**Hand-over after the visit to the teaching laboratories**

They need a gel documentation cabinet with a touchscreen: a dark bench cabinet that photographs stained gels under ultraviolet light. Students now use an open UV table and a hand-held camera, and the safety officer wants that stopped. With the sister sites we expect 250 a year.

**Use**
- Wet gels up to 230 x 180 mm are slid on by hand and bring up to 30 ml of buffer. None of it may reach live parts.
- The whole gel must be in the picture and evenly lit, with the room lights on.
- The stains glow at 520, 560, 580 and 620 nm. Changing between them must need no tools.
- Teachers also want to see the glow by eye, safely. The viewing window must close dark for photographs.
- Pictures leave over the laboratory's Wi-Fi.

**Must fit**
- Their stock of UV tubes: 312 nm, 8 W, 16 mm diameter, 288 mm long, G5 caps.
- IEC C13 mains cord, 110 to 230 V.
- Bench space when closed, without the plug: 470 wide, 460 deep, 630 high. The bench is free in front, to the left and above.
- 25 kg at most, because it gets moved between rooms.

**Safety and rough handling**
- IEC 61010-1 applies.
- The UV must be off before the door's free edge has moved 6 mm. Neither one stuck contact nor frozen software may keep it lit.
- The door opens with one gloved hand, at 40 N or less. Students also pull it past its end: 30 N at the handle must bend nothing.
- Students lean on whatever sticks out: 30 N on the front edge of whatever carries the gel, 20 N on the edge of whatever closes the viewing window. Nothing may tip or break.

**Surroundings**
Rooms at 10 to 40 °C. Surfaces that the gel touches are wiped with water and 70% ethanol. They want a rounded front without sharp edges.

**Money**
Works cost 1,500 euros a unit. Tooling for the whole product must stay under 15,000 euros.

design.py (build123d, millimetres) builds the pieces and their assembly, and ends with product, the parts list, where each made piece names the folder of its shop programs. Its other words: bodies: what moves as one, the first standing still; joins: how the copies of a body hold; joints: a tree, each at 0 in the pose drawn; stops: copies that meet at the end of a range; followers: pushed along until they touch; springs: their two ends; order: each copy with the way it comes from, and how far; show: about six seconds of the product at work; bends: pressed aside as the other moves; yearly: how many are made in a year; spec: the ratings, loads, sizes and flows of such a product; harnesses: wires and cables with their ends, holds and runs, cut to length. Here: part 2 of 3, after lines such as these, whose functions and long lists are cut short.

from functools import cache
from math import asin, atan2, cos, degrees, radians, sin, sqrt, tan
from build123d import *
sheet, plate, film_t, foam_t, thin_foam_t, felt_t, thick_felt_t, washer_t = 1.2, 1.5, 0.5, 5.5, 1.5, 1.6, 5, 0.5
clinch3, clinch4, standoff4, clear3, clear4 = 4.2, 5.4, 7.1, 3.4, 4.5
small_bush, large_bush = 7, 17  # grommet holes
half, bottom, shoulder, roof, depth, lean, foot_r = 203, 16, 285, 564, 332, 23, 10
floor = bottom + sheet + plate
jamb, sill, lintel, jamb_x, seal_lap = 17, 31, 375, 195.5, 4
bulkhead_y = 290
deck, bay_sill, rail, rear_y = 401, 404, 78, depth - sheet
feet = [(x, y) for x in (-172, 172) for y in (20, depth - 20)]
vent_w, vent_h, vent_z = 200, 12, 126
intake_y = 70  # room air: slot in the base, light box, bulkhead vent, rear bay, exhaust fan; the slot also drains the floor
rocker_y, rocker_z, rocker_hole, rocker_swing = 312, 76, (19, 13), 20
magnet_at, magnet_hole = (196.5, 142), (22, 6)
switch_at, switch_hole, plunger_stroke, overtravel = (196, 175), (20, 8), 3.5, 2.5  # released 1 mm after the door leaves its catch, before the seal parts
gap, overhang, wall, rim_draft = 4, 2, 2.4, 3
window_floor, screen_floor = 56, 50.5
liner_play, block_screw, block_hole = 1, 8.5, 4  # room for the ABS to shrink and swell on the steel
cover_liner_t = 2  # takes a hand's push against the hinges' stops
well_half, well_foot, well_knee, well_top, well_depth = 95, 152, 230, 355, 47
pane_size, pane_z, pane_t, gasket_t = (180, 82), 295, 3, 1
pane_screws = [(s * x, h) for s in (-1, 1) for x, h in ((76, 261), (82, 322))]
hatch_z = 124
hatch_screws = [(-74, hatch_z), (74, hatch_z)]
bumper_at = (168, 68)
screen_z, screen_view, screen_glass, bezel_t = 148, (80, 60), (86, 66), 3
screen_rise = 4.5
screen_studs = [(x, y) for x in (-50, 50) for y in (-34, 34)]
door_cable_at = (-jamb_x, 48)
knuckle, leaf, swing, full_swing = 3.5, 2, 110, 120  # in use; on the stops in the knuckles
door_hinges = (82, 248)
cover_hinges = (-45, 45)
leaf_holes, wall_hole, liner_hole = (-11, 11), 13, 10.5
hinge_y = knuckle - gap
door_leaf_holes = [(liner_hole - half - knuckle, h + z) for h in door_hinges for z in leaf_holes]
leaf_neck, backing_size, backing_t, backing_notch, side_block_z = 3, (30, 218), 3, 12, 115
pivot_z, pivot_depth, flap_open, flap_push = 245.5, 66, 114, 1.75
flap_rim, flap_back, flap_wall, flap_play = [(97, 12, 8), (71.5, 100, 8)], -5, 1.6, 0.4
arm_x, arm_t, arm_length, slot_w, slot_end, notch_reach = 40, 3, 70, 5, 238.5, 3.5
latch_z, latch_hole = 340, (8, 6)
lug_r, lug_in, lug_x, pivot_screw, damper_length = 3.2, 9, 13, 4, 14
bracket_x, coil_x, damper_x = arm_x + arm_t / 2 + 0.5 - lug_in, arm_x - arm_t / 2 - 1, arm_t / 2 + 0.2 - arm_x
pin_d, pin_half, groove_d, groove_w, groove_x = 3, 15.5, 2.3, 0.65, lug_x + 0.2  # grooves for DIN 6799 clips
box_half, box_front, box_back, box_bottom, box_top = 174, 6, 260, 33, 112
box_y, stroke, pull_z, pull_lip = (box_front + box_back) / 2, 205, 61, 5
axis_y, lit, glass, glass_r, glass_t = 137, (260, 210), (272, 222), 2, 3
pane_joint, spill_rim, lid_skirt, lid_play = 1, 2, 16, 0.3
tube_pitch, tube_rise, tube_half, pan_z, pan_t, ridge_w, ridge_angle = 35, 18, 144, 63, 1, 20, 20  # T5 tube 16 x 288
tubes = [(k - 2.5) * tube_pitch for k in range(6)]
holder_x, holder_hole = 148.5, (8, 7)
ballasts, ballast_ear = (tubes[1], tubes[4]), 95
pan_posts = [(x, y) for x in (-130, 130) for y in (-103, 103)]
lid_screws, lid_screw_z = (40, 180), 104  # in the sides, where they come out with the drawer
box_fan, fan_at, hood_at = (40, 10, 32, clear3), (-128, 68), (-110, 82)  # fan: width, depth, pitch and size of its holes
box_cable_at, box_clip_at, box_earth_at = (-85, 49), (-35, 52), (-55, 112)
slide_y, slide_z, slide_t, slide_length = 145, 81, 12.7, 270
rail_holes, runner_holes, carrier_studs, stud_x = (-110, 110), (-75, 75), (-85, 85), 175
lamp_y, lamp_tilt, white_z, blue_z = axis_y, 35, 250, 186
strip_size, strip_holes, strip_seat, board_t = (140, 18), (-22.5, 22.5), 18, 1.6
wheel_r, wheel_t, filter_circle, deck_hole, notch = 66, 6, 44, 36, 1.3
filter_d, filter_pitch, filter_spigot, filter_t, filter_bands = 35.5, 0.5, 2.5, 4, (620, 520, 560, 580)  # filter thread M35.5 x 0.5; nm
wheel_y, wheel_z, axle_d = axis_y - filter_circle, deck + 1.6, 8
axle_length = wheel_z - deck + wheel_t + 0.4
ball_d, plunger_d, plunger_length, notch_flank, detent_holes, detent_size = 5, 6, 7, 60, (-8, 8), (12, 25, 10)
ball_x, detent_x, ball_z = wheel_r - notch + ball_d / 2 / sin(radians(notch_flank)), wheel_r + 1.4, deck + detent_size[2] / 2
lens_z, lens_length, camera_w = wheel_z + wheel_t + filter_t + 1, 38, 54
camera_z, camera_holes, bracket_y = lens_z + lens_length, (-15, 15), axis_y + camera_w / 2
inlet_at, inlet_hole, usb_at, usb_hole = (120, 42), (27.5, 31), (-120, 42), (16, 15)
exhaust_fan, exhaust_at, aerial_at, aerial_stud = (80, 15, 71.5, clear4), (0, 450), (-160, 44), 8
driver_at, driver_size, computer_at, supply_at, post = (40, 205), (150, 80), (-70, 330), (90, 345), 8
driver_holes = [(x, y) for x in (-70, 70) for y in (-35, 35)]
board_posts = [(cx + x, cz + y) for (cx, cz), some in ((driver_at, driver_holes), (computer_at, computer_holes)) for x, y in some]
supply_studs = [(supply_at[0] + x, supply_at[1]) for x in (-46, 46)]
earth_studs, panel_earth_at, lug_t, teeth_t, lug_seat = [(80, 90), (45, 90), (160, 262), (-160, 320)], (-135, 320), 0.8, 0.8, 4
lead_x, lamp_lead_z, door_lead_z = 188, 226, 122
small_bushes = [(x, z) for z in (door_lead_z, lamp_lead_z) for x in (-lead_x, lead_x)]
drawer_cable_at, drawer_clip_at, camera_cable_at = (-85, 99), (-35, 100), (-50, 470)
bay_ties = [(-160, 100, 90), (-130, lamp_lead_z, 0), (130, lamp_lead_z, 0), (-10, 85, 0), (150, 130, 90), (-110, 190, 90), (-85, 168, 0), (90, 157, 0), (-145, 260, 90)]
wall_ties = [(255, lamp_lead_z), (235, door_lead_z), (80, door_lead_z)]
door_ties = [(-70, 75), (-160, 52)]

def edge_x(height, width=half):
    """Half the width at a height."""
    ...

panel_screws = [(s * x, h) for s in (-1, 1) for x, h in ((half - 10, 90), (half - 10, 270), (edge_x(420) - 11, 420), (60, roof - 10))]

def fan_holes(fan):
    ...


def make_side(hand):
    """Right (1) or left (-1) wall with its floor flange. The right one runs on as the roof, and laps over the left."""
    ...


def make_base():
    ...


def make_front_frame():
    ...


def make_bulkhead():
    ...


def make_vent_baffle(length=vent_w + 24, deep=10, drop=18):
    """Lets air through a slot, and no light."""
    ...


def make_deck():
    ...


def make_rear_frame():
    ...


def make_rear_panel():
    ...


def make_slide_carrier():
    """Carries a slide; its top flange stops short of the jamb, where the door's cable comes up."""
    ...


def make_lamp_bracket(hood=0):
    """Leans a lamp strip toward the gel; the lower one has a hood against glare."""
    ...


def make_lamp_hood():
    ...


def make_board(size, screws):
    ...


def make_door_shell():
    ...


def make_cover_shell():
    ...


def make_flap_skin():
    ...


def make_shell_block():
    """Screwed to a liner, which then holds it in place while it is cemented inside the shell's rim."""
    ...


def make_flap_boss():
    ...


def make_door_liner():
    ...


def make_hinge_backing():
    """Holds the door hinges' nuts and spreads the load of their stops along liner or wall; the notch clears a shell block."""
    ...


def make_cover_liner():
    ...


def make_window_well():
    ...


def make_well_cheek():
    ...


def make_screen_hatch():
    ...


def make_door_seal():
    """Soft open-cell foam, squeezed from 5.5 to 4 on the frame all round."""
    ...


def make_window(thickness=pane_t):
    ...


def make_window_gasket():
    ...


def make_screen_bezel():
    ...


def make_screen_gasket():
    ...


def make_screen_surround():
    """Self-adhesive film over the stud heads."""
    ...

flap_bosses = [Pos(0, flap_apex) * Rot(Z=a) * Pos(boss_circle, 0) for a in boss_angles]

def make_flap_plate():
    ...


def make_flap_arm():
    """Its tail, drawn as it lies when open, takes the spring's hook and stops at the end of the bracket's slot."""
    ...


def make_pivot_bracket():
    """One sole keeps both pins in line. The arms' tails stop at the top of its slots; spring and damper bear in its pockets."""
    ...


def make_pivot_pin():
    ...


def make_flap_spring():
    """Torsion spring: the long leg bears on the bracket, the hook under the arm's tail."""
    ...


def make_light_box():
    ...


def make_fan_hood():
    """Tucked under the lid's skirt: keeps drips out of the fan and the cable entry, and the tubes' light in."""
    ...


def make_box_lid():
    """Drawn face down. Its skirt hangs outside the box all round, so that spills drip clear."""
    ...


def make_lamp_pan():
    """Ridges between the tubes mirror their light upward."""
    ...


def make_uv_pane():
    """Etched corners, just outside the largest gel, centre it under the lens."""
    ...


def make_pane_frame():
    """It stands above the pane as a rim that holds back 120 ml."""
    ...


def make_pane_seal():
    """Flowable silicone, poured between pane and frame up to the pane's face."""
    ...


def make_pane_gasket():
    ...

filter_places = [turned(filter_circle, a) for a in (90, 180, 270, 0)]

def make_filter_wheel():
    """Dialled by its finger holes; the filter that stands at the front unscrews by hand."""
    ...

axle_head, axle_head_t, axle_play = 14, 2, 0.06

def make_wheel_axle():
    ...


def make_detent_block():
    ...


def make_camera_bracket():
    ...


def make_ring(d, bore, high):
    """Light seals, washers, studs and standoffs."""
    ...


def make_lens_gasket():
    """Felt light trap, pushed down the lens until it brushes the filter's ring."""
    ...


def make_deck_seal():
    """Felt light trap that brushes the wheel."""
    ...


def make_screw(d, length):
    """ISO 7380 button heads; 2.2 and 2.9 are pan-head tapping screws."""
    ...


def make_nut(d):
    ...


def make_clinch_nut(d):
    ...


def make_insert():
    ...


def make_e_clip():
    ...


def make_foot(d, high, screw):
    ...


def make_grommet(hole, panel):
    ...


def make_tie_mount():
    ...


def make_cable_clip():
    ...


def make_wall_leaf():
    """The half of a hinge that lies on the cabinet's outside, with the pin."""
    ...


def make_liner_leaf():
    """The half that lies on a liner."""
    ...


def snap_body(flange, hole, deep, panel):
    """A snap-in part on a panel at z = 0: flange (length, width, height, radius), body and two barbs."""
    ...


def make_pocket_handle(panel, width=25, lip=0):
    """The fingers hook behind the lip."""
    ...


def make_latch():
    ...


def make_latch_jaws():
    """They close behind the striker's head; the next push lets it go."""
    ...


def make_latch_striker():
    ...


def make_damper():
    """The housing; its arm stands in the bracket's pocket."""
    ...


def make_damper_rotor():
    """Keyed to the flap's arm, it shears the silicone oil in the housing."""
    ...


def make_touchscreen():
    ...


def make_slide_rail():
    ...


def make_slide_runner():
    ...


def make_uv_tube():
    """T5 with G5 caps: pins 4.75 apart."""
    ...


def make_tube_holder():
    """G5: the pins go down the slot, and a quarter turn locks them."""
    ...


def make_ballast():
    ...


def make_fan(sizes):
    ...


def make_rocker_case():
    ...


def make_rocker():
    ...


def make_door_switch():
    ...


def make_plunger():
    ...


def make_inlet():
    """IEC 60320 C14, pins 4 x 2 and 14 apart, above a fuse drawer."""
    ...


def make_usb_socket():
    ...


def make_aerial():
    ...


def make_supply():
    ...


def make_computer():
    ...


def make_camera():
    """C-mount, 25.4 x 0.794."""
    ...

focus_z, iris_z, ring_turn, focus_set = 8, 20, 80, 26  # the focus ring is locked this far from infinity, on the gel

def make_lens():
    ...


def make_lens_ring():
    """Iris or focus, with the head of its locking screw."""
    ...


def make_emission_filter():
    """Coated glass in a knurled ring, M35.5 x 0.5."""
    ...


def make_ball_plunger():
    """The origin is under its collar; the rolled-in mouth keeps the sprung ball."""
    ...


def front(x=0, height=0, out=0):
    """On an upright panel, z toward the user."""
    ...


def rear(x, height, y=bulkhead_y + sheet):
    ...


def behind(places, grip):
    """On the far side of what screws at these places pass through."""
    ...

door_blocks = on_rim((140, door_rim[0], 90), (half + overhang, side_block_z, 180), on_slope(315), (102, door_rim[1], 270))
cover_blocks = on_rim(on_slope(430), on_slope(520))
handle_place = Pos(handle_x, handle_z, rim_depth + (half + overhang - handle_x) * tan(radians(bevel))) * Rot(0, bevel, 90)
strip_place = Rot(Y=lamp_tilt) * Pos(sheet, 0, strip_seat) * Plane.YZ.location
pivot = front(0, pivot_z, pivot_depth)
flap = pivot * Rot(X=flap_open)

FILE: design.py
on_pin = lambda x: Pos(x, -pivot_depth, pivot_z) * Plane.YZ.location
hinges = [Pos(-half - knuckle, hinge_y, z) for z in door_hinges] + [Pos(x, hinge_y, roof + knuckle) * Rot(Y=90) for x in cover_hinges]
on_walls = lambda y, z: [Pos(s * (half - sheet), y, z) * Rot(Z=90 + 90 * s) for s in (-1, 1)]
strips = lambda z: [p * strip_place * Rot(Z=turn) for p, turn in zip(on_walls(lamp_y, z), (0, 180))]
slides = [Pos(s * box_half, slide_y, slide_z) * Rot(Y=90 - 90 * s) for s in (-1, 1)]
pan = Pos(0, axis_y, pan_z)
bed = box_top + plate + gasket_t
rocker_place = Pos(half, rocker_y, rocker_z) * Rot(Y=90)
tie_places = [*[rear(x, h) * Rot(Z=a) for x, h, a in bay_ties], *[p * Plane.YZ.location for y, z in wall_ties for p in on_walls(y, z)],
              *[front(*p, gap + sheet) for p in door_ties]]
clips = [front(*drawer_clip_at, -bulkhead_y) * Rot(Z=180), rear(*box_clip_at, box_back)]
screen_place = front(0, screen_z, screen_floor - wall - washer_t)
magnet_place, switch_place = (front(*p) * Rot(Z=90) for p in (magnet_at, switch_at))
fan_place, exhaust_place, aerial_place = front(*fan_at, sheet - box_back), front(*exhaust_at, -rear_y), rear(*aerial_at, rear_y)
earth_places = [rear(*p) for p in earth_studs] + [Pos(0, box_y, box_bottom + sheet) * Pos(*box_earth_at), front(*panel_earth_at, -rear_y)]

if __name__ == "__main__":
    back = lambda x, height, out=gap: rear(x, height, -out)
    m3x6, m3x8, m4x6, clinch_m3, clinch_m4 = make_screw(3, 6), make_screw(3, 8), make_screw(4, 6), make_clinch_nut(3), make_clinch_nut(4)
    stud_m3, stud_m4 = make_ring(3, 0, 8), make_ring(4, 0, 10)
    lamp_strip = make_board(strip_size, [(x, 0) for x in strip_holes])
    foot_screws = [Pos(x, y, 0.75 * bottom) * Rot(X=180) for x, y in feet]
    wall_screws = [p * Pos(knuckle - leaf, wall_hole, z) * Rot(Y=-90) for p in hinges for z in leaf_holes]
    leaf_screws = [p * Pos(liner_hole, leaf - knuckle, z) * Rot(X=-90) for p in hinges for z in leaf_holes]
    rear_screws = [rear(x, h, depth) for x, h in panel_screws]
    lamp_screws = [p * Pos(x, 0, board_t) for p in strips(white_z) + strips(blue_z) for x in strip_holes]
    rail_screws = [p * Pos(slide_t - 1.2, y, 0) * Rot(Y=-90) for p in slides for y in rail_holes]
    skirt_screws = [Pos(s * (box_half + lid_play + plate), y, lid_screw_z) * Rot(Y=90 * s) for s in (-1, 1) for y in lid_screws]
    fan_screws = [fan_place * p * Pos(Z=box_fan[1]) for p in fan_holes(box_fan)]
    exhaust_screws = [rear(*exhaust_at, depth) * p for p in fan_holes(exhaust_fan)]
    pane_depth = well_depth - plate - gasket_t - pane_t
    window_screws = [back(x, h, pane_depth - washer_t) for x, h in pane_screws]
    bracket_screws = [back(x, pivot_z + pivot_screw, well_depth - plate) for x in (-bracket_x, bracket_x)]
    blocks = [(front(out=gap) * p, t) for places, t in ((door_blocks, sheet), (cover_blocks, cover_liner_t)) for p in places]
    floor_studs = [Pos(x, slide_y + y, floor) for x in (-stud_x, stud_x) for y in carrier_studs]
    ballast_studs = [pan * Pos(x, y, pan_t) * Rot(X=180) for y in ballasts for x in (-ballast_ear, ballast_ear)]
    detent_screws = [Pos(detent_x + detent_size[0] / 2, wheel_y + y, deck + detent_size[2]) for y in detent_holes]
    stand_screws = [Pos(x, bracket_y + 18, deck + plate) for x in camera_holes]
    wheel = Pos(0, wheel_y, wheel_z)

    assembly = Compound(children=[
        Location() * make_side(-1),  # Left side-1
        Location() * make_side(1),  # Right side-1
        Pos(Z=floor - plate) * make_base(),  # Base-1
        front(out=-plate) * make_front_frame(),  # Front frame-1
        front(out=-bulkhead_y - sheet) * make_bulkhead(),  # Bulkhead-1
        Pos(0, bulkhead_y + sheet, vent_z) * make_vent_baffle(),  # Vent baffle-1
        Pos(0, intake_y, floor) * Rot(90, 180, 0) * make_vent_baffle(),  # Vent baffle-2
        Pos(Z=deck) * make_deck(),  # Deck-1
        front(out=-rear_y) * make_rear_frame(),  # Rear frame-1
        front(out=-depth) * make_rear_panel(),  # Rear panel-1
        *[p * m3x6 for p in rear_screws],  # Panel screw
        *[p * clinch_m3 for p in behind(rear_screws, sheet + plate)],  # Panel nut
        *[Pos(x, y, bottom) * Rot(X=180) * make_foot(28, bottom, clear4) for x, y in feet],  # Foot
        *[p * make_screw(4, 10) for p in foot_screws],  # Foot screw
        *[Pos(x, y, floor) * clinch_m4 for x, y in feet],  # Foot nut
        magnet_place * snap_body((25, 8, gap, 1), magnet_hole, 14, plate),  # Door magnet-1

        *[p * make_lamp_bracket() for p in on_walls(lamp_y, white_z)],  # Lamp bracket
        *[p * make_lamp_hood() for p in on_walls(lamp_y, blue_z)],  # Lamp hood
        *[p * lamp_strip for p in strips(white_z)],  # White LED board
        *[p * lamp_strip for p in strips(blue_z)],  # Blue LED board
        *[p * m3x6 for p in lamp_screws],  # Strip screw
        *[p * clinch_m3 for p in behind(lamp_screws, board_t + sheet)],  # Strip nut

        rear(*inlet_at, rear_y) * make_inlet(),  # Mains inlet-1
        rear(*usb_at, rear_y) * make_usb_socket(),  # USB socket-1
        aerial_place * make_aerial(),  # Aerial-1
        front(*aerial_at, plate - rear_y) * make_nut(aerial_stud),  # Aerial nut-1
        exhaust_place * make_fan(exhaust_fan),  # Exhaust fan-1
        *[p * make_screw(4, 20) for p in exhaust_screws],  # Exhaust screw
        *[p * make_nut(4) for p in behind(exhaust_screws, sheet + exhaust_fan[1])],  # Exhaust nut
        rocker_place * make_rocker_case(),  # Power switch-1
        rocker_place * Rot(Y=-rocker_swing / 2) * make_rocker(),  # Rocker-1
        rear(*supply_at) * make_supply(),  # Power supply-1
        *[rear(*p, bulkhead_y) * stud_m3 for p in supply_studs],  # Supply stud
        *[rear(*p) * Pos(Z=1) * make_nut(3) for p in supply_studs],  # Supply nut
        rear(*driver_at, bulkhead_y + post) * make_board(driver_size, driver_holes),  # Driver board-1
        rear(*computer_at, bulkhead_y + post) * make_computer(),  # Computer-1
        *[rear(*p, bulkhead_y) * make_ring(clinch3, 3, post) for p in board_posts],  # Board standoff
        *[rear(*p, bulkhead_y + post + board_t) * m3x6 for p in board_posts],  # Board screw
        *[p * Pos(Z=-sheet) * make_ring(4, 0, 12) for p in earth_places],  # Earth stud
        *[p * Pos(Z=z) * make_ring(8, 4.3, teeth_t) for z in (lug_seat + lug_t, 0) for p in earth_places],  # Earth lock washer
        *[p * Pos(Z=z + teeth_t) * make_nut(4) for z in (lug_seat + lug_t, 0) for p in earth_places],  # Earth nut
        *[rear(*p, bulkhead_y) * make_grommet(small_bush, sheet) for p in small_bushes],  # Grommet
        rear(*drawer_cable_at, bulkhead_y) * make_grommet(large_bush, sheet),  # Large grommet-1
        rear(*camera_cable_at, bulkhead_y) * make_grommet(large_bush, sheet),  # Camera grommet-1
        rear(*door_cable_at, 0) * make_grommet(small_bush, plate),  # Jamb grommet-1
        *[p * make_tie_mount() for p in tie_places],  # Tie mount
        *[p * make_cable_clip() for p in clips],  # Cable clip
        *[p * Pos(Z=-sheet) * stud_m4 for p in clips],  # Clip stud
        *[p * Pos(Z=2) * make_nut(4) for p in clips],  # Clip nut

        *[Pos(s * (box_half + slide_t), slide_y, floor) * Rot(Z=90 - 90 * s) * make_slide_carrier() for s in (-1, 1)],  # Slide carrier
        *[p * Pos(Z=-plate) * stud_m4 for p in floor_studs],  # Carrier stud
        *[p * Pos(Z=plate) * make_nut(4) for p in floor_studs],  # Carrier nut
        *[p * make_slide_rail() for p in slides],  # Slide rail
        *[p * make_slide_runner() for p in slides],  # Slide runner
        *[p * m4x6 for p in rail_screws],  # Rail screw
        *[p * clinch_m4 for p in behind(rail_screws, 1.2 + plate)],  # Rail nut
        *[p * Pos(-sheet, y, 0) * Rot(Y=-90) * m4x6 for p in slides for y in runner_holes],  # Runner screw
        switch_place * make_door_switch(),  # Door switch-1
        switch_place * make_plunger(),  # Switch plunger-1

        Pos(0, box_y, box_bottom) * make_light_box(),  # Light box-1
        Pos(hood_at[0], box_back, hood_at[1]) * make_fan_hood(),  # Fan hood-1
        front(0, pull_z, -box_front) * make_pocket_handle(sheet, 28, pull_lip),  # Drawer handle-1
        rear(*box_cable_at, box_back - sheet) * make_grommet(large_bush, sheet),  # Large grommet-2
        fan_place * make_fan(box_fan),  # Fan-1
        *[p * make_screw(3, 16) for p in fan_screws],  # Fan screw
        *[p * clinch_m3 for p in behind(fan_screws, box_fan[1] + sheet)],  # Fan nut
        *[Pos(x, axis_y + y, box_bottom) * make_ring(standoff4, 4, pan_z - box_bottom) for x, y in pan_posts],  # Pan standoff
        pan * make_lamp_pan(),  # Lamp pan-1
        *[pan * Pos(x, y, pan_t) * m4x6 for x, y in pan_posts],  # Pan screw
        *[pan * Pos(0, y) * make_ballast() for y in ballasts],  # Ballast
        *[p * stud_m3 for p in ballast_studs],  # Ballast stud
        *[p * Pos(Z=pan_t + 1) * make_nut(3) for p in ballast_studs],  # Ballast nut
        *[pan * Pos(s * holder_x, y, pan_t) * Rot(Z=-90 * s) * make_tube_holder() for s in (-1, 1) for y in tubes],  # Tube holder
        *[pan * Pos(0, y, pan_t + tube_rise) * Rot(Y=90) * make_uv_tube() for y in tubes],  # UV tube
        Pos(0, box_y, box_top + plate) * Rot(Y=180) * make_box_lid(),  # Box lid-1
        *[p * make_ring(6, 3.2, washer_t) for p in skirt_screws],  # Lid lock washer
        *[p * Pos(Z=washer_t) * m3x6 for p in skirt_screws],  # Lid screw
        *[p * clinch_m3 for p in behind(skirt_screws, plate + lid_play + sheet)],  # Lid nut
        Pos(0, axis_y, bed - gasket_t) * make_pane_gasket(),  # Pane gasket-1
        Pos(0, axis_y, bed) * make_pane_frame(),  # Pane frame-1
        Pos(0, axis_y, bed) * make_uv_pane(),  # UV pane-1
        Pos(0, axis_y, bed) * make_pane_seal(),  # Pane seal-1
        Pos(0, axis_y, bed + glass_t + 2.5) * Box(100, 70, 5),  # Gel-1

        Pos(0, axis_y, deck) * make_deck_seal(),  # Deck seal-1
        Pos(0, wheel_y, deck) * make_ring(16, 8.4, wheel_z - deck),  # Thrust washer-1
        wheel * make_filter_wheel(),  # Filter wheel-1
        wheel * Pos(*filter_places[0], wheel_t) * make_emission_filter(),  # Emission filter 620-1
        wheel * Pos(*filter_places[1], wheel_t) * make_emission_filter(),  # Emission filter 520-1
        wheel * Pos(*filter_places[2], wheel_t) * make_emission_filter(),  # Emission filter 560-1
        wheel * Pos(*filter_places[3], wheel_t) * make_emission_filter(),  # Emission filter 580-1
        Pos(0, wheel_y, deck) * make_wheel_axle(),  # Wheel axle-1
        Pos(0, wheel_y, deck + axle_length + axle_head_t) * make_screw(4, 16),  # Axle screw-1
        *[p * clinch_m4 for p in behind([Pos(0, wheel_y, deck + plate), *stand_screws], plate + sheet)],  # Deck nut
        Pos(detent_x, wheel_y, deck) * make_detent_block(),  # Detent block-1
        Pos(detent_x, wheel_y, ball_z) * Rot(Y=-90) * make_ball_plunger(),  # Ball plunger-1
        Pos(ball_x, wheel_y, ball_z) * Sphere(ball_d / 2),  # Detent ball-1
        *[p * make_screw(3, 16) for p in detent_screws],  # Detent screw
        *[p * clinch_m3 for p in behind(detent_screws, detent_size[2] + sheet)],  # Detent nut
        Pos(0, bracket_y, deck) * make_camera_bracket(),  # Camera bracket-1
        *[p * m4x6 for p in stand_screws],  # Stand screw
        Pos(0, axis_y, camera_z) * make_camera(),  # Camera-1
        *[rear(x, camera_z + 17, bracket_y + plate) * m3x8 for x in camera_holes],  # Camera screw
        Pos(0, axis_y, lens_z) * make_lens(),  # Lens-1
        Pos(0, axis_y, lens_z + iris_z) * make_lens_ring(),  # Iris ring-1
        Pos(0, axis_y, lens_z + focus_z) * Rot(Z=-focus_set) * make_lens_ring(),  # Focus ring-1
        Pos(0, axis_y, wheel_z + wheel_t + filter_t) * make_lens_gasket(),  # Lens gasket-1

        front() * make_door_shell(),  # Door shell-1
        front() * make_cover_shell(),  # Cover shell-1
        front(out=gap) * make_door_liner(),  # Door liner-1
        front(out=gap + sheet) * make_hinge_backing(),  # Hinge backing-1
        Pos(sheet - half, hinge_y + wall_hole - door_leaf_holes[0][0]) * Plane.YZ.location * make_hinge_backing(),  # Hinge backing-2
        front(out=gap) * make_cover_liner(),  # Cover liner-1
        *[p * Pos((t - sheet) * tan(radians(rim_draft)), 0, t - sheet) * make_shell_block() for p, t in blocks],  # Shell block
        *[p * Pos(block_screw, 0) * Rot(X=180) * make_screw(2.9, 9.5) for p, _ in blocks],  # Liner screw
        *[front(s * (edge_x(412) - 10), 412, gap) * Cylinder(5, gap, align=(Align.CENTER, Align.CENTER, Align.MAX)) for s in (-1, 1)],  # Cover bumper
        *[p * make_wall_leaf() for p in hinges[:2]],  # Door hinge
        *[p * make_liner_leaf() for p in hinges[:2]],  # Door hinge leaf
        *[p * make_wall_leaf() for p in hinges[2:]],  # Cover hinge
        *[p * make_liner_leaf() for p in hinges[2:]],  # Cover hinge leaf
        *[p * m3x8 for p in wall_screws],  # Hinge screw
        *[p * clinch_m3 for p in behind(wall_screws[:4], leaf + sheet + backing_t) + behind(wall_screws[4:], leaf + sheet)],  # Hinge nut
        *[p * m3x8 for p in leaf_screws],  # Leaf screw
        *[p * clinch_m3 for p in behind(leaf_screws[:4], leaf + sheet + backing_t) + behind(leaf_screws[4:], leaf + cover_liner_t)],  # Leaf nut
        back(0, 0) * make_door_seal(),  # Door seal-1
        front() * handle_place * make_pocket_handle(wall),  # Door handle-1
        back(*bumper_at) * make_foot(16, 8, clear3),  # Drawer bumper-1
        back(*bumper_at, gap - 2) * m3x6,  # Bumper screw-1
        back(0, hatch_z) * make_screen_hatch(),  # Screen hatch-1
        *[back(*p, gap - sheet) * m3x6 for p in hatch_screws],  # Hatch screw
        *[front(*p, gap + sheet) * clinch_m3 for p in (bumper_at, *hatch_screws)],  # Liner nut
        front(*door_cable_at, gap) * make_grommet(small_bush, sheet),  # Grommet-5
        front(0, screen_z, screen_floor) * make_screen_bezel(),  # Screen bezel-1
        front(0, screen_z, screen_floor + bezel_t) * make_screen_surround(),  # Screen surround-1
        back(0, screen_z + screen_rise, screen_floor) * make_screen_gasket(),  # Screen gasket-1
        screen_place * make_touchscreen(),  # Touchscreen-1
        *[screen_place * Pos(x, y) * make_ring(7, 3.2, washer_t) for x, y in screen_studs],  # Screen washer
        *[back(x, screen_z + y, screen_floor + bezel_t) * make_ring(3, 0, 12) for x, y in screen_studs],  # Screen stud
        *[back(x, screen_z + y, screen_floor - wall - washer_t - board_t) * make_nut(3) for x, y in screen_studs],  # Screen nut
        front(out=gap + sheet) * make_window_well(),  # Window well-1
        *[front(s * (well_half + sheet / 2), 0, gap + sheet) * make_well_cheek() for s in (-1, 1)],  # Well cheek
        front(0, pane_z, pane_depth + pane_t) * make_window_gasket(),  # Window gasket-1
        front(0, pane_z, pane_depth) * make_window(),  # Window-1
        *[p * Pos(Z=-washer_t) * make_ring(7, 3.2, washer_t) for p in window_screws],  # Window washer
        *[p * m3x8 for p in window_screws],  # Window screw
        *[front(*p, well_depth) * clinch_m3 for p in pane_screws],  # Window nut
        front(0, latch_z, well_depth) * make_latch(),  # Push latch-1
        front(0, latch_z, well_depth) * make_latch_jaws(),  # Latch jaws-1

        pivot * make_pivot_bracket(),  # Pivot bracket-1
        *[p * Pos(Z=-plate) * make_insert() for p in bracket_screws],  # Pivot insert
        *[p * make_screw(4, 8) for p in bracket_screws],  # Pivot screw
        *[on_pin(x) * make_pivot_pin() for x in (-bracket_x, bracket_x)],  # Pivot pin
        *[on_pin(x + s * (groove_x + groove_w / 2) - 0.3) * make_e_clip() for x in (-bracket_x, bracket_x) for s in (-1, 1)],  # Pin clip
        on_pin(coil_x) * make_flap_spring(),  # Right flap spring-1
        on_pin(damper_x) * make_damper(),  # Flap damper-1
        on_pin(damper_x) * Rot(Z=flap_open) * make_damper_rotor(),  # Damper rotor-1
        *[flap * Pos(x, 0) * make_flap_arm() for x in (-arm_x, arm_x)],  # Flap arm
        flap * Pos(Z=flap_back) * make_flap_plate(),  # Flap plate-1
        flap * make_flap_skin(),  # Flap skin-1
        *[flap * Pos(Z=flap_back + sheet) * p * make_flap_boss() for p in flap_bosses],  # Flap boss
        *[flap * Pos(Z=flap_back) * p * Rot(X=180) * make_screw(2.2, 6.5) for p in flap_bosses],  # Flap screw
        flap * Pos(0, latch_z - pivot_z, flap_back) * Rot(X=180) * make_latch_striker(),  # Latch striker-1
    ])

# ---- Product

STEEL, ALUMINIUM, BLACK, PURPLE = "steel DC01", "aluminium 5052-H32", "#242322 paint", "#4f1662 paint"
made = {
    (STEEL, BLACK): ["Left side", "Right side", "Base", "Front frame", "Bulkhead", "Vent baffle", "Deck", "Rear frame", "Rear panel", "Lamp bracket",
                     "Lamp hood", "Slide carrier", "Light box", "Box lid", "Camera bracket", "Door liner", "Window well", "Well cheek", "Screen hatch",
                     "Fan hood", "Flap plate", "Hinge backing"],
    ("structural steel S355", BLACK): ["Flap arm"],
    ("ABS", PURPLE): ["Door shell", "Cover shell", "Flap skin"],
    ("ABS", "black plastic"): ["Shell block", "Flap boss"],
    (ALUMINIUM, BLACK): ["Cover liner"],
    ("PA12", "black plastic"): ["Pivot bracket"],
    (ALUMINIUM, "aluminium"): ["Lamp pan"],
    (ALUMINIUM, "#5a3f6e paint"): ["Screen bezel"],
    ("aluminium 6061-T6", "black anodised aluminium"): ["Filter wheel"],
    ("stainless steel 304", "stainless steel"): ["Pane frame"],
    ("stainless steel 303", "stainless steel"): ["Pivot pin"],
    ("stainless spring steel 301", "stainless steel"): ["Right flap spring"],
    ("brass C360", "brass"): ["Wheel axle"],
    ("acetal (POM)", "black plastic"): ["Detent block"],
    ("acrylic", "#d0a018 clear"): ["Window"],  # cast, UV-blocking grade
    ("PET", "#ac8cbc plastic"): ["Screen surround"],
    ("silicone", "black rubber"): ["Pane gasket", "Pane seal"],
    ("foam", "black rubber"): ["Door seal", "Window gasket", "Screen gasket"],
    ("felt", "black felt"): ["Deck seal", "Lens gasket"],
    ("FR4", "green plastic"): ["Driver board"],
    ("FR4", "white plastic"): ["White LED board", "Blue LED board"],
}
standard = {
    "ISO7380 M3x6": ["Panel screw", "Strip screw", "Board screw", "Lid screw", "Bumper screw", "Hatch screw"],
    "ISO7380 M3x8": ["Camera screw", "Window screw", "Hinge screw", "Leaf screw"], "ISO7380 M3x16": ["Detent screw", "Fan screw"],
    "ISO7380 M4x6": ["Rail screw", "Runner screw", "Pan screw", "Stand screw"],
    "ISO7380 M4x8": ["Pivot screw"], "ISO7380 M4x10": ["Foot screw"], "ISO7380 M4x16": ["Axle screw"], "ISO7380 M4x20": ["Exhaust screw"],
    "TAPPING 2.9x9.5": ["Liner screw"], "TAPPING 2.2x6.5": ["Flap screw"],
    "CLINCH M3": ["Panel nut", "Strip nut", "Lid nut", "Fan nut", "Detent nut", "Hinge nut", "Leaf nut", "Liner nut", "Window nut"],
    "CLINCH M4": ["Foot nut", "Rail nut", "Deck nut"], "INSERT M4x6": ["Pivot insert"],
    "STUD M3x8": ["Supply stud", "Ballast stud"], "STUD M3x12": ["Screen stud"], "STUD M4x10": ["Clip stud", "Carrier stud"], "STUD M4x12": ["Earth stud"],
    "ISO4032 M3": ["Supply nut", "Ballast nut", "Screen nut"], "ISO4032 M4": ["Earth nut", "Clip nut", "Carrier nut", "Exhaust nut"], "ISO4035 M8": ["Aerial nut"],
    "STANDOFF M3x8": ["Board standoff"], "STANDOFF M4x30": ["Pan standoff"], "NYLON M3": ["Window washer", "Screen washer"], "NYLON M8": ["Thrust washer"],
    "DIN6799 2.3": ["Pin clip"], "FOOT 10x4": ["Cover bumper"],
}


def bought(what, grams, material="PA6", finish="black plastic", **more):
    return {"bought": what, "grams": grams, "material": material, "finish": finish, **more}


def thread(d, pitch, start, end, male=False):
    return {"male": male, "d": d, "pitch": pitch, "from": start, "to": end}


rubber = lambda what, grams: bought(what, grams, "rubber EPDM", "black rubber")
ball_slide = bought("ball-bearing drawer slide 270 x 36, travel 205, 25 kg a pair, with hold-in detent", 150, "mild steel S235", "zinc steel")
units = {
    "Foot": rubber("rubber foot 28 x 16 with steel washer", 10), "Drawer bumper": rubber("rubber bumper 16 x 8 with steel washer", 2),
    "Grommet": rubber("grommet 7 x 1.2", 0.2), "Jamb grommet": rubber("grommet 7 x 1.5", 0.2),
    **dict.fromkeys(["Large grommet", "Camera grommet"], rubber("grommet 17 x 1.2", 0.5)),
    "Tie mount": bought("self-adhesive cable tie mount 12 x 12", 0.3), "Cable clip": bought("nylon P-clip 7.1", 1),
    "Earth lock washer": bought("toothed lock washer DIN 6798 M4", 0.1, "mild steel S235", "zinc steel"),
    "Lid lock washer": bought("toothed lock washer DIN 6798 M3", 0.1, "mild steel S235", "zinc steel"),  # bites through the coat to earth the lid
    "Door magnet": bought("snap-in magnetic catch, 36 N, with reed contact, normally open, 0.5 A, with leads", 12),
    **dict.fromkeys(["Flap damper", "Damper rotor"], bought("rotary barrel damper 7 x 14, bore 3, 30 N mm at 20 rpm", 0.4, "acetal (POM)")),
    "Door handle": bought("snap-in pocket handle 106 x 25 for a 2.4 panel", 10),
    "Drawer handle": bought("snap-in pocket handle 106 x 28 with finger lip, for a 1.2 panel", 12),
    "Push latch": (latch := bought("snap-in push-push latch, 7 N, 2 mm overtravel", 1.5, "acetal (POM)")), "Latch jaws": {**latch, "grams": 0.1, "flexible": True},
    "Latch striker": bought("snap-in striker for push-push latch", 0.2, "acetal (POM)"),
    **dict.fromkeys(["Door hinge", "Door hinge leaf", "Cover hinge", "Cover hinge leaf"],
                    bought("torque hinge 38, 0.25 Nm, with stop at 120 degrees", 9, "steel C45", "blackened steel")),
    "Slide rail": ball_slide, "Slide runner": {**ball_slide, "threads": [thread(4, 0.7, [0, y, 0], [8, y, 0]) for y in runner_holes]},
    "Mains inlet": bought("snap-in IEC C14 mains inlet 250 V with two fuses T2A", 25, "PA6 V0"),
    "USB socket": bought("snap-in USB-B panel socket with screened USB 2.0 lead", 10),
    "Aerial": bought("stud-mount Wi-Fi aerial 2.4 GHz, 28 x 6, with U.FL lead", 10, "ABS", threads=[thread(aerial_stud, 1.25, [0, 0, -8], [0, 0, 0], male=True)]),
    **dict.fromkeys(["Power switch", "Rocker"], bought("two-pole rocker switch 250 V 6 A", 3, "PA6 V0")),
    "Switch plunger": (door_switch := bought("snap-in plunger door switch, snap action, normally open, 12 V 1 A, stroke 3.5, closing 0.3 to 0.6 into it, with return spring and leads", 0.2, "PBT-GF30")),
    "Door switch": {**door_switch, "grams": 6},
    "Power supply": bought("enclosed power supply 100-240 V to 12 V 35 W", 230, ALUMINIUM, "aluminium"),
    "Computer": bought("single-board computer with Wi-Fi 5 V 3 W", 45, "FR4", "green plastic"),
    "Touchscreen": bought("3.5 inch TFT touchscreen module behind a cover glass 86 x 66, serial, 5 V 1 W", 70, "FR4", "#8696b4 plastic"),
    "Fan": bought("fan 40 x 10, 12 V 1 W", 15, "PBT-GF30"), "Exhaust fan": bought("fan 80 x 15, 12 V 2 W", 60, "PBT-GF30"),
    "Ballast": bought("dimmable electronic ballast 110-230 V for three T5 tubes, 1-10 V input, with through-wiring", 140, "PC V0", "white plastic"),
    "Tube holder": bought("snap-in G5 twist-lock lamp holder", 4, "PBT-GF30 V0", "white plastic"),
    "UV tube": bought("T5 fluorescent lamp, UV-B 312 nm, 8 W, G5", 28, "glass", "white plastic"),  # phosphor-coated glass
    "Camera": bought("USB camera, 1/2.5 inch monochrome, C-mount, 5 V 1 W", 110, "aluminium 6061-T6", "black paint",
                     threads=[thread(25.4, 0.794, [0, 0, 0], [0, 0, 6]), *[thread(3, 0.5, [x, camera_w / 2, 17], [x, camera_w / 2 - 8, 17]) for x in camera_holes]]),
    "UV pane": bought("UV band-pass filter ZWB3, black glass, polished, 272 x 222 x 3, with corner marks around 230 x 180 etched 0.1 deep", 460, "glass", "#1c1428 plastic"),
    **{f"Emission filter {band}": bought(f"coated band-pass filter {band} nm, 40 nm wide, blocking 300 to 1100 nm, in M35.5 x 0.5 ring", 9, "aluminium 6061-T6", "black paint",
                                         threads=[thread(filter_d, filter_pitch, [0, 0, -filter_spigot], [0, 0, 0], male=True)]) for band in filter_bands},
    **dict.fromkeys(["Ball plunger", "Detent ball"], bought("press-in spring plunger 6 x 7 with captive ball 5, 4 to 7 N", 0.5, "stainless steel 303", "stainless steel")),
    "Iris ring": (lens := bought("C-mount lens 6 mm f/1.2, manual iris and focus from 0.1 m, with locking screws", 8, "aluminium 6061-T6", "black paint")), "Focus ring": lens,
    "Lens": {**lens, "grams": 60, "threads": [thread(25.4, 0.794, [0, 0, lens_length + 3.8], [0, 0, lens_length], male=True)]},
    "Gel": bought("agarose gel 100 x 70 x 5", 35, "agarose", "clear", prop=True),
}
pieces = {name: {"folder": name.lower().replace(" ", "_"), "material": material, "finish": finish} for (material, finish), names in made.items() for name in names}
pieces |= {name: {"bought": size, **({"finish": "blackened steel"} if "screw" in name else {})} for size, names in standard.items() for name in names} | units
pieces["Filter wheel"]["threads"] = [thread(filter_d, filter_pitch, [x, y, wheel_t], [x, y, 0]) for x, y in filter_places]

UP, DOWN, LEFT, RIGHT, FRONT, BACK = [0, 0, 1], [0, 0, -1], [-1, 0, 0], [1, 0, 0], [0, -1, 0], [0, 1, 0]
at = lambda place, *offset: [round(v, 2) for v in (place * Pos(*offset)).position]
along = lambda place, sense=1: [round(sense * v, 4) for v in place.z_axis.direction]


def each(name, count=1, first=1):
    return [f"{name}-{first + k}" for k in range(count)]


def put(copies, way=UP, travel=20, **more):
    copies = [copies] if isinstance(copies, str) else copies
    return {"put": copies, **more} if "path" in more else {"put": copies, "from": way, "travel": travel, **more}


def group(name, first, *steps):
    return {"group": name, "steps": [{"put": [first]}, *steps]}


def members(step):
    return [c for s in step["steps"] for c in members(s)] if "steps" in step else [c for c in step["put"] if c[0] != "@"]


def earth_stack(count, first, way):
    """Toothed washer and base nut, then the washer and nut that hold the lug."""
    return [put(each(name, count, k), way) for k in (first + len(earth_places), first) for name in ("Earth lock washer", "Earth nut")]


def joined(how, copies, *hosts):
    """The copies, shared out evenly among the hosts."""
    return [[c, hosts[k * len(hosts) // len(copies)], how] for k, c in enumerate(copies)]


sides, lamp_mounts, lamp_boards = ["Left side-1", "Right side-1"], each("Lamp bracket", 2) + each("Lamp hood", 2), each("White LED board", 2) + each("Blue LED board", 2)
lamps, wall_mounts = strips(white_z) + strips(blue_z), each("Tie mount", 6, 10)
flap_group = group(
    "flap", "Flap plate-1", put(each("Flap arm", 2), along(flap)), put("Latch striker-1", along(flap, -1)),
    put(each("Flap boss", 4), along(flap)), put(each("Flap screw", 4), along(flap, -1)), put("Flap skin-1", along(flap)))
# The spring holds the pivot bracket against the arms' tails, so the open flap steers it onto its two screws
door_group = group(
    "door", "Door shell-1", put("Door handle-1", along(front() * handle_place), 25),
    group("bezel", "Screen bezel-1", put(each("Screen stud", 4), FRONT), put("Screen surround-1", FRONT), put("Screen gasket-1", BACK)), put("@bezel", FRONT, 40),
    put(each("Screen washer", 4), BACK, 60), put("Touchscreen-1", BACK, 60), put(each("Screen nut", 4), BACK, 50),
    flap_group, put("@flap", FRONT, 40), put("Right flap spring-1", BACK, 70), put(["Flap damper-1", "Damper rotor-1"], path=[[4, 0, 0], [0, 70, 0]]),
    group("bracket", "Pivot bracket-1", put(each("Pivot insert", 2), BACK)), put("@bracket", BACK, 70),
    put("Pivot pin-1", path=[[30, 0, 0], [0, 0, -25], [0, 70, 0]]), put("Pivot pin-2", path=[[-30, 0, 0], [0, 0, -25], [0, 70, 0]]), put(each("Pin clip", 4), path=[[0, 6, 0], [0, 0, -25], [0, 70, 0]]),
    group("liner", "Door liner-1", put(each("Liner nut", 3), FRONT), group("backing", "Hinge backing-1", put(each("Leaf nut", 4), FRONT)), put("@backing", FRONT),
          group("well", "Window well-1", put(each("Window nut", 4), FRONT), put("Well cheek-1", LEFT), put("Well cheek-2", RIGHT)), put("@well", FRONT),
          put(["Push latch-1", "Latch jaws-1", "Grommet-5", *each("Tie mount", 2, 16)], FRONT), put("Window gasket-1", BACK, 50), put("Window-1", BACK, 50),
          put(each("Window washer", 4), BACK, 50), put(each("Window screw", 4), BACK, 50), put(each("Shell block", 8), FRONT), put(each("Liner screw", 8), BACK)),
    put("@liner", BACK, 70), put(each("Pivot screw", 2), BACK, 50), put(["Door seal-1", "Screen hatch-1", "Drawer bumper-1"], BACK),
    put(each("Door hinge", 2) + each("Door hinge leaf", 2), BACK), put(each("Leaf screw", 4) + each("Hatch screw", 2) + ["Bumper screw-1"], BACK))
cover_group = group(
    "cover", "Cover liner-1", put(each("Leaf nut", 4, 5), FRONT), put(each("Shell block", 4, 9), FRONT), put(each("Liner screw", 4, 9) + each("Cover bumper", 2), BACK),
    put("Cover shell-1", FRONT), put(each("Cover hinge", 2) + each("Cover hinge leaf", 2), BACK), put(each("Leaf screw", 4, 5), BACK))
box_group = group(
    "box", "Light box-1", put(each("Lid nut", 2), RIGHT), put(each("Lid nut", 2, 3), LEFT),
    put(each("Pan standoff", 4) + ["Earth stud-5"], DOWN, 40), put("Clip stud-2", FRONT), put(each("Fan nut", 4), BACK), put("Fan hood-1", BACK),
    put("Drawer handle-1", FRONT, 25), put("Fan-1", UP, 70), put(each("Fan screw", 4) + ["Large grommet-2"], FRONT), put("Cable clip-2", BACK), put("Clip nut-2", BACK),
    *earth_stack(1, 5, UP))
pan_group = group(
    "pan", "Lamp pan-1", put(each("Ballast stud", 4) + each("Tube holder", 12)), put(each("Ballast", 2), DOWN), put(each("Ballast nut", 4), DOWN),
    *[put(c, turn={"at": at(pan, 0, y, pan_t + tube_rise), "axis": RIGHT, "angle": 90}) for c, y in zip(each("UV tube", 6), tubes)])
lid_group = group("lid", "Box lid-1", put("Pane gasket-1"), put(["Pane frame-1", "UV pane-1"]), {"put": ["Pane seal-1"], "in_place": "poured"})
wheel_group = group("wheel", "Filter wheel-1", put([f"Emission filter {band}-1" for band in filter_bands]))
out_front = [0, -330, 0]
order = [
    {"put": ["Base-1"]}, put(each("Foot nut", 4)), put(each("Carrier stud", 4), DOWN), put("Vent baffle-2"),
    group("bulkhead", "Bulkhead-1", put(each("Board standoff", 8) + each("Supply stud", 2) + each("Earth stud", 4), FRONT), put(["Clip stud-1", "Vent baffle-1"], BACK)),
    put("@bulkhead"),
    *[group(f"mount {k}", c, put(each("Strip nut", 2, 2 * k + 1), along(p, -1), 4)) for k, (c, p) in enumerate(zip(lamp_mounts, lamps))],
    group("wall backing", "Hinge backing-2", put(each("Hinge nut", 4), RIGHT)),
    group("left", sides[0], put("@wall backing", RIGHT), put("@mount 0", RIGHT), put("@mount 2", RIGHT)), put("@left", LEFT, 60),
    group("right", sides[1], put(each("Hinge nut", 4, 5), DOWN), put("@mount 1", LEFT), put("@mount 3", LEFT)), put("@right", RIGHT, 60),
    group("deck", "Deck-1", put(each("Deck nut", 3) + each("Detent nut", 2), DOWN)), put("@deck", FRONT, 300), put("Front frame-1", FRONT),
    group("rear frame", "Rear frame-1", put(each("Panel nut", 8), FRONT)), put("@rear frame", BACK),
    put(each("Foot", 4), DOWN), put(each("Foot screw", 4), DOWN), put(["Door magnet-1", "Jamb grommet-1", "Cable clip-1"], FRONT), put("Clip nut-1", FRONT),
    put(each("Grommet", 4) + ["Large grommet-1", "Camera grommet-1"], FRONT), put(["Power switch-1", "Rocker-1"], RIGHT, 30),
    put(["Door switch-1", "Switch plunger-1"], FRONT, 30), put("Aerial-1", BACK), put("Aerial nut-1", path=[[0, -12, 0], [0, 0, 60], [0, 30, 0]]),
    put(["Mains inlet-1", "USB socket-1", "Power supply-1", "Driver board-1", "Computer-1", *each("Tie mount", 9)], BACK, 50),
    put(each("Supply nut", 2) + each("Board screw", 8), BACK, 50), *earth_stack(4, 1, BACK),
    group("left carrier", "Slide carrier-1", put(each("Rail nut", 2), LEFT)), group("right carrier", "Slide carrier-2", put(each("Rail nut", 2, 3), RIGHT)),
    put("@right carrier", path=[[0, 0, 15], [-40, 0, 0], out_front]), put("@left carrier", path=[[0, 0, 15], [40, 0, 0], out_front]), put(each("Carrier nut", 4)),
    put(wall_mounts[::2], RIGHT), put(wall_mounts[1::2], LEFT),
    *[s for k, (c, p) in enumerate(zip(lamp_boards, lamps)) for s in (put(c, along(p), 30), put(each("Strip screw", 2, 2 * k + 1), along(p), 30))],
    put(["Slide rail-1", "Slide runner-1"], path=[[20, 0, 0], out_front]), put(each("Rail screw", 2), RIGHT),
    put(["Slide rail-2", "Slide runner-2"], path=[[-20, 0, 0], out_front]), put(each("Rail screw", 2, 3), LEFT),
    box_group, put("@box", FRONT, 300), *[put(each("Runner screw", 2, k), path=[[x, 0, 0], [0, 0, 50], out_front]) for k, x in ((1, 30), (3, -30))],
    pan_group, put("@pan", path=[[0, 0, 75], out_front]), put(each("Pan screw", 4), path=[[0, 0, 75], out_front]),
    lid_group, put("@lid", path=[[0, 0, 20], out_front]),
    *[put(each(name, 2, k), path=[[x, 0, 0], [0, 0, 40], [-2 * x, 0, 0], out_front]) for k, x in ((1, -8), (3, 8)) for name in ("Lid lock washer", "Lid screw")],
    put("Gel-1", path=[[0, 0, 10], out_front]),
    put(["Deck seal-1", "Thrust washer-1"]),
    wheel_group, put("@wheel", path=[[0, 0, 10], out_front]), put("Wheel axle-1"), put("Axle screw-1", UP, 30),
    group("detent", "Detent block-1", put(["Ball plunger-1", "Detent ball-1"], LEFT)), put("@detent", path=[[10, 0, 0], [0, 0, 10], out_front]), put(each("Detent screw", 2)),

    group("camera", "Camera-1", put(["Lens-1", "Iris ring-1", "Focus ring-1"], DOWN), put("Lens gasket-1", DOWN), put("Camera bracket-1", BACK), put(each("Camera screw", 2), BACK)),
    put("@camera", path=[[0, 0, 20], out_front]), put(each("Stand screw", 2), path=[[0, 0, 100], out_front]),
    cover_group, put("@cover", FRONT, 30), put(each("Hinge screw", 4, 5)),
    door_group, put("@door", FRONT, 30), put(each("Hinge screw", 4), LEFT),
    group("panel", "Rear panel-1", put("Earth stud-6", BACK), *earth_stack(1, 6, FRONT),
          put("Exhaust fan-1", FRONT), put(each("Exhaust screw", 4), BACK, 25), put(each("Exhaust nut", 4), FRONT)),
    put("@panel", BACK), put(each("Panel screw", 8), BACK),
]

joins = [
    # Laps are spot welded (base, roof, bulkhead, deck, baffles, hinge backings); tabs and the edges of frames, cheeks and arms are TIG stitched.
    # Black seam sealer keeps light out between the stitches; it is not drawn
    *[[c, side, "weld"] for c in ("Base-1", "Deck-1", "Bulkhead-1", "Front frame-1", "Rear frame-1") for side in sides], [*sides, "weld"],
    *joined("weld", lamp_mounts, *sides, *sides), *joined("weld", each("Vent baffle", 2), "Bulkhead-1", "Base-1"),
    ["Window well-1", "Door liner-1", "weld"], *joined("weld", each("Hinge backing", 2), "Door liner-1", sides[0]), ["Fan hood-1", "Light box-1", "weld"],
    *[[c, level, "weld"] for c in ("Front frame-1", "Bulkhead-1") for level in ("Base-1", "Deck-1")], ["Rear frame-1", "Base-1", "weld"],
    *joined("weld", 2 * each("Well cheek", 2), "Window well-1", "Door liner-1"), *joined("weld", each("Flap arm", 2), "Flap plate-1"),
    # Self-clinching nuts, studs and standoffs go into bare sheet, before welding and coating.
    *joined("press", each("Foot nut", 4) + each("Carrier stud", 4), "Base-1"), *joined("press", each("Panel nut", 8), "Rear frame-1"), ["Earth stud-6", "Rear panel-1", "press"],
    *joined("press", each("Board standoff", 8) + each("Supply stud", 2) + each("Earth stud", 4) + ["Clip stud-1"], "Bulkhead-1"),
    *joined("press", each("Hinge nut", 8), "Hinge backing-2", sides[1]), *joined("press", each("Strip nut", 8), *lamp_mounts),
    *joined("press", each("Deck nut", 3) + each("Detent nut", 2), "Deck-1"), *joined("press", each("Rail nut", 4), *each("Slide carrier", 2)),
    *joined("press", each("Lid nut", 4) + each("Fan nut", 4) + each("Pan standoff", 4) + ["Earth stud-5", "Clip stud-2"], "Light box-1"), *joined("press", each("Ballast stud", 4), "Lamp pan-1"),
    *joined("press", each("Leaf nut", 8), "Hinge backing-1", "Cover liner-1"), *joined("press", each("Liner nut", 3), "Door liner-1"),
    *joined("press", each("Window nut", 4), "Window well-1"), *joined("press", each("Screen stud", 4), "Screen bezel-1"),
    # Heat-set inserts, and the plunger against its collar
    *joined("press", each("Pivot insert", 2), "Pivot bracket-1"), ["Ball plunger-1", "Detent block-1", "press"],
    # Barbs and rubber lips
    *joined("snap", each("Grommet", 4) + ["Large grommet-1", "Camera grommet-1"], "Bulkhead-1"), *joined("snap", ["Door magnet-1", "Door switch-1", "Jamb grommet-1"], "Front frame-1"),
    *joined("snap", ["Mains inlet-1", "USB socket-1"], "Rear frame-1"), *joined("snap", ["Drawer handle-1", "Large grommet-2"], "Light box-1"),
    *joined("snap", each("Tube holder", 12), "Lamp pan-1"), ["Power switch-1", sides[1], "snap"], ["Door handle-1", "Door shell-1", "snap"],
    ["Grommet-5", "Door liner-1", "snap"], ["Push latch-1", "Window well-1", "snap"], ["Latch striker-1", "Flap plate-1", "snap"],
    # Solvent cement
    *joined("glue", each("Shell block", 8), "Door shell-1"), *joined("glue", each("Shell block", 4, 9), "Cover shell-1"), *joined("glue", each("Flap boss", 4), "Flap skin-1"),
    # RTV silicone, which bonds to glass, steel and the silicone gasket alike
    *joined("glue", ["Box lid-1", "Pane frame-1", "UV pane-1"], "Pane gasket-1"), *joined("glue", ["Pane frame-1", "UV pane-1"], "Pane seal-1"),
    # Self-adhesive backs
    *joined("glue", each("Tie mount", 9), "Bulkhead-1"), *joined("glue", wall_mounts, *3 * sides),
    *joined("glue", each("Tie mount", 2, 16) + ["Door seal-1"], "Door liner-1"), ["Screen gasket-1", "Screen bezel-1", "glue"],
    *joined("glue", each("Cover bumper", 2), "Cover liner-1"), ["Screen surround-1", "Screen bezel-1", "glue"], ["Deck seal-1", "Deck-1", "glue"],
    ["Lens gasket-1", "Lens-1", "press"],  # the felt is stretched over the barrel
]

# ---- Wiring


def header(ref, board="Driver board-1", threaded=False):
    """Threaded: the crimped wires pass a grommet before they are pushed into the housing."""
    return {"board": board, "ref": ref, "keyed": f"label: {board} {ref}", "fitted_in_place": threaded}


def terminal(on, by, place, out, row, **more):
    return {"on": on, "by": by, "at": place, "out": out, "row": row, **more}


def tie(number, bundle=3, **more):
    place = tie_places[number - 1]
    return {"tie": f"Tie mount-{number}", "at": at(place, 0, 0, 4.2 + bundle / 2), "along": along(place * Rot(Y=90)), **more}


def cores(a, b, size, amps, *nets):
    """Wires between two ends, each named with its pins unless they count from 1; a net is its name and colour."""
    pins = lambda end, *numbers: [f"{end}.{n}" for n in numbers or range(1, len(nets) + 1)]
    return [[net, p, q, f"{size} {colour}", amps] for (net, colour), p, q in zip(map(str.split, nets), pins(*a.split()), pins(*b.split()))]


def lead(name, after, a, length, b, *wires):
    return {"name": name, "after": after, "ends": {"a": a, "b": b}, "runs": [["a", length, "b"]], "wires": cores("a", "b", *wires)}


def lamp_harness(name, k, ref, *to_tie):
    grommet = [bay(*small_bushes[k + 1], off) for off in (6, -4)]
    return {"name": name, "after": "Strip screw-8",
            "ends": {"driver": header(ref, threaded=True), "white": header("J1", f"White LED board-{k}"), "blue": header("J1", f"Blue LED board-{k}")},
            "holds": {"bay": tie(1 + k), "wall": tie(9 + k)},
            "runs": [["driver", *to_tie, "bay", 105, *grommet, "wall", 65, "white"], ["wall", 80, [(2 * k - 3) * lead_x, 235, 210], "blue"]],
            "wires": cores("driver", "white", "AWG26", 0.3, "+12V red", "WHITE white") + cores("driver 3 4", "blue", "AWG26", 0.3, "+12V red", "BLUE blue")}


bay = lambda x, height, off=25: [x, bulkhead_y + off, height]
earth = lambda k, out: terminal(f"Earth stud-{k}", "ring M4", at(earth_places[k - 1], 0, 0, lug_seat), out, along(earth_places[k - 1]))
inlet_tabs = lambda x: terminal("Mains inlet-1", "flag", at(rear(*inlet_at, rear_y), x, 2.4, -21), UP, LEFT, pitch=10)
rocker_tabs = lambda x: terminal("Power switch-1", "spade 4.8", at(rocker_place, x, 0, -15), LEFT, BACK, pitch=7)
supply_screws = lambda x: terminal("Power supply-1", "ferrule", at(rear(*supply_at), x, -49.5, 12), DOWN, LEFT, pitch=9.5)
ballast_clamps = lambda k, x, y, out, row: terminal(f"Ballast-{k + 1}", "spring", at(pan, x, ballasts[k] + y, -15), out, row, pitch=3.5)
computer_port = lambda by, out, *offset: terminal("Computer-1", by, at(rear(*computer_at, bulkhead_y + post), *offset), out, LEFT)
MAINS, EARTH = ("AWG20", 1, "N blue", "L brown"), ("0.75 mm2", 0, "PE green-yellow")
# The drawer's one sheathed flex: all its cores are insulated for mains, and both poles are dead while the door is open
flex = [("L_UV", "relay.4", "ballast.1", "brown", 0.6), ("N_UV", "relay.1", "ballast.2", "blue", 0.6), ("PE", "earth.1", "box.1", "green-yellow", 0),
        ("DIM", "dimmer.1", "ballast.3", "violet", 0.01), ("DIM_RET", "dimmer.2", "ballast.4", "grey", 0.01),
        ("+12V", "driver.1", "fan.1", "red", 0.1), ("FAN", "driver.2", "fan.2", "black", 0.1)]
HUNG = {"after": "Hinge screw-1"}
harnesses = [
    lead("Inlet", "Earth nut-1", inlet_tabs(-5), 65, rocker_tabs(5), "AWG20", 1, "N_IN blue", "L_IN brown"),
    lead("Inlet earth", "Earth nut-7", inlet_tabs(10), 60, earth(1, DOWN), *EARTH),
    lead("Supply earth", "Earth nut-7", earth(3, LEFT), 50, supply_screws(-33), *EARTH),
    lead("Panel earth", "Earth nut-7", earth(4, DOWN), 130, earth(6, DOWN), *EARTH),
    lead("Supply input", "Earth nut-1", header("J8"), 85, supply_screws(-19), *MAINS) | {"wires": cores("a 1 3", "b", *MAINS)},
    lead("Supply output", "Earth nut-1", supply_screws(5), 85, header("J1"), "AWG22", 2.5, "VIN red", "GND black"),
    lead("Computer", "Earth nut-1", header("J2"), 110, computer_port("JST XH 4", BACK, -20, -22, 8.6), "AWG24", 1, "+5V red", "TX1 yellow", "RX1 white", "GND black"),
    *[lead(name, "Ballast nut-1", ballast_clamps(1, x, -18, FRONT, LEFT), 70, ballast_clamps(0, x, 18, BACK, LEFT), "AWG20", *wires)
      for name, x, *wires in [("Ballast link", -60, 0.3, "L_UV brown", "N_UV blue"), ("Dimming link", 60, 0.01, "DIM violet", "DIM_RET grey")]],
    *[lead(f"Tube end {first + k}", "Ballast nut-1", ballast_clamps(k // 3, s * 88, 11 * (k % 3 - 1), [s, 0, 0], BACK), 75,
           terminal(f"Tube holder-{first + k}", "spring", at(pan, s * holder_x, y, pan_t - 5), DOWN, BACK, pitch=3.5),
           "0.5 mm2", 0.15, f"A{first + k} white", f"B{first + k} white") for first, s in ((1, -1), (7, 1)) for k, y in enumerate(tubes)],
    lamp_harness("Left lamps", 1, "J4", 125), lamp_harness("Right lamps", 2, "J5", 150, bay(50, 212, 32), bay(105, 210, 20)),
    {"name": "Mains", "after": "Earth nut-1", "ends": {"rocker": rocker_tabs(-5), "mains": header("J7")}, "holds": {"bay": tie(5, 3.5)},
     "runs": [["rocker", 70, "bay", 100, "mains"]], "wires": cores("rocker", "mains 1 3", *MAINS)},
    # Two 12 V channels: the plunger feeds the coil of the relay in the tubes' live, the catch's reed that of the one in their neutral
    {"name": "Interlock", "after": "Strip screw-8",
     "ends": {"driver": header("J9", threaded=True), "plunger": terminal("Door switch-1", "lead", at(switch_place, -switch_hole[0] / 2, 0, -19), DOWN, LEFT, pitch=2),
              "reed": terminal("Door magnet-1", "lead", at(magnet_place, -6, 0, -14), BACK, UP, pitch=2)},
     "holds": {"jamb": tie(15), "wall": tie(13, 4), "bay": tie(8, 4)},
     "runs": [["plunger", 85, [jamb_x - 1, 40, 132], "jamb"], ["reed", 70, [jamb_x - 1, 50, 126], "jamb"],
              {"via": ["jamb", 155, "wall", 175, bay(*small_bushes[1], -4), bay(*small_bushes[1], 6), "bay", 80, "driver"], "cover": "sleeve"}],
     "wires": cores("driver", "plunger", "AWG26", 0.05, "+12V red", "DOOR_A orange") + cores("driver 4 5", "reed", "AWG26", 0.05, "+12V red", "DOOR_B yellow")},
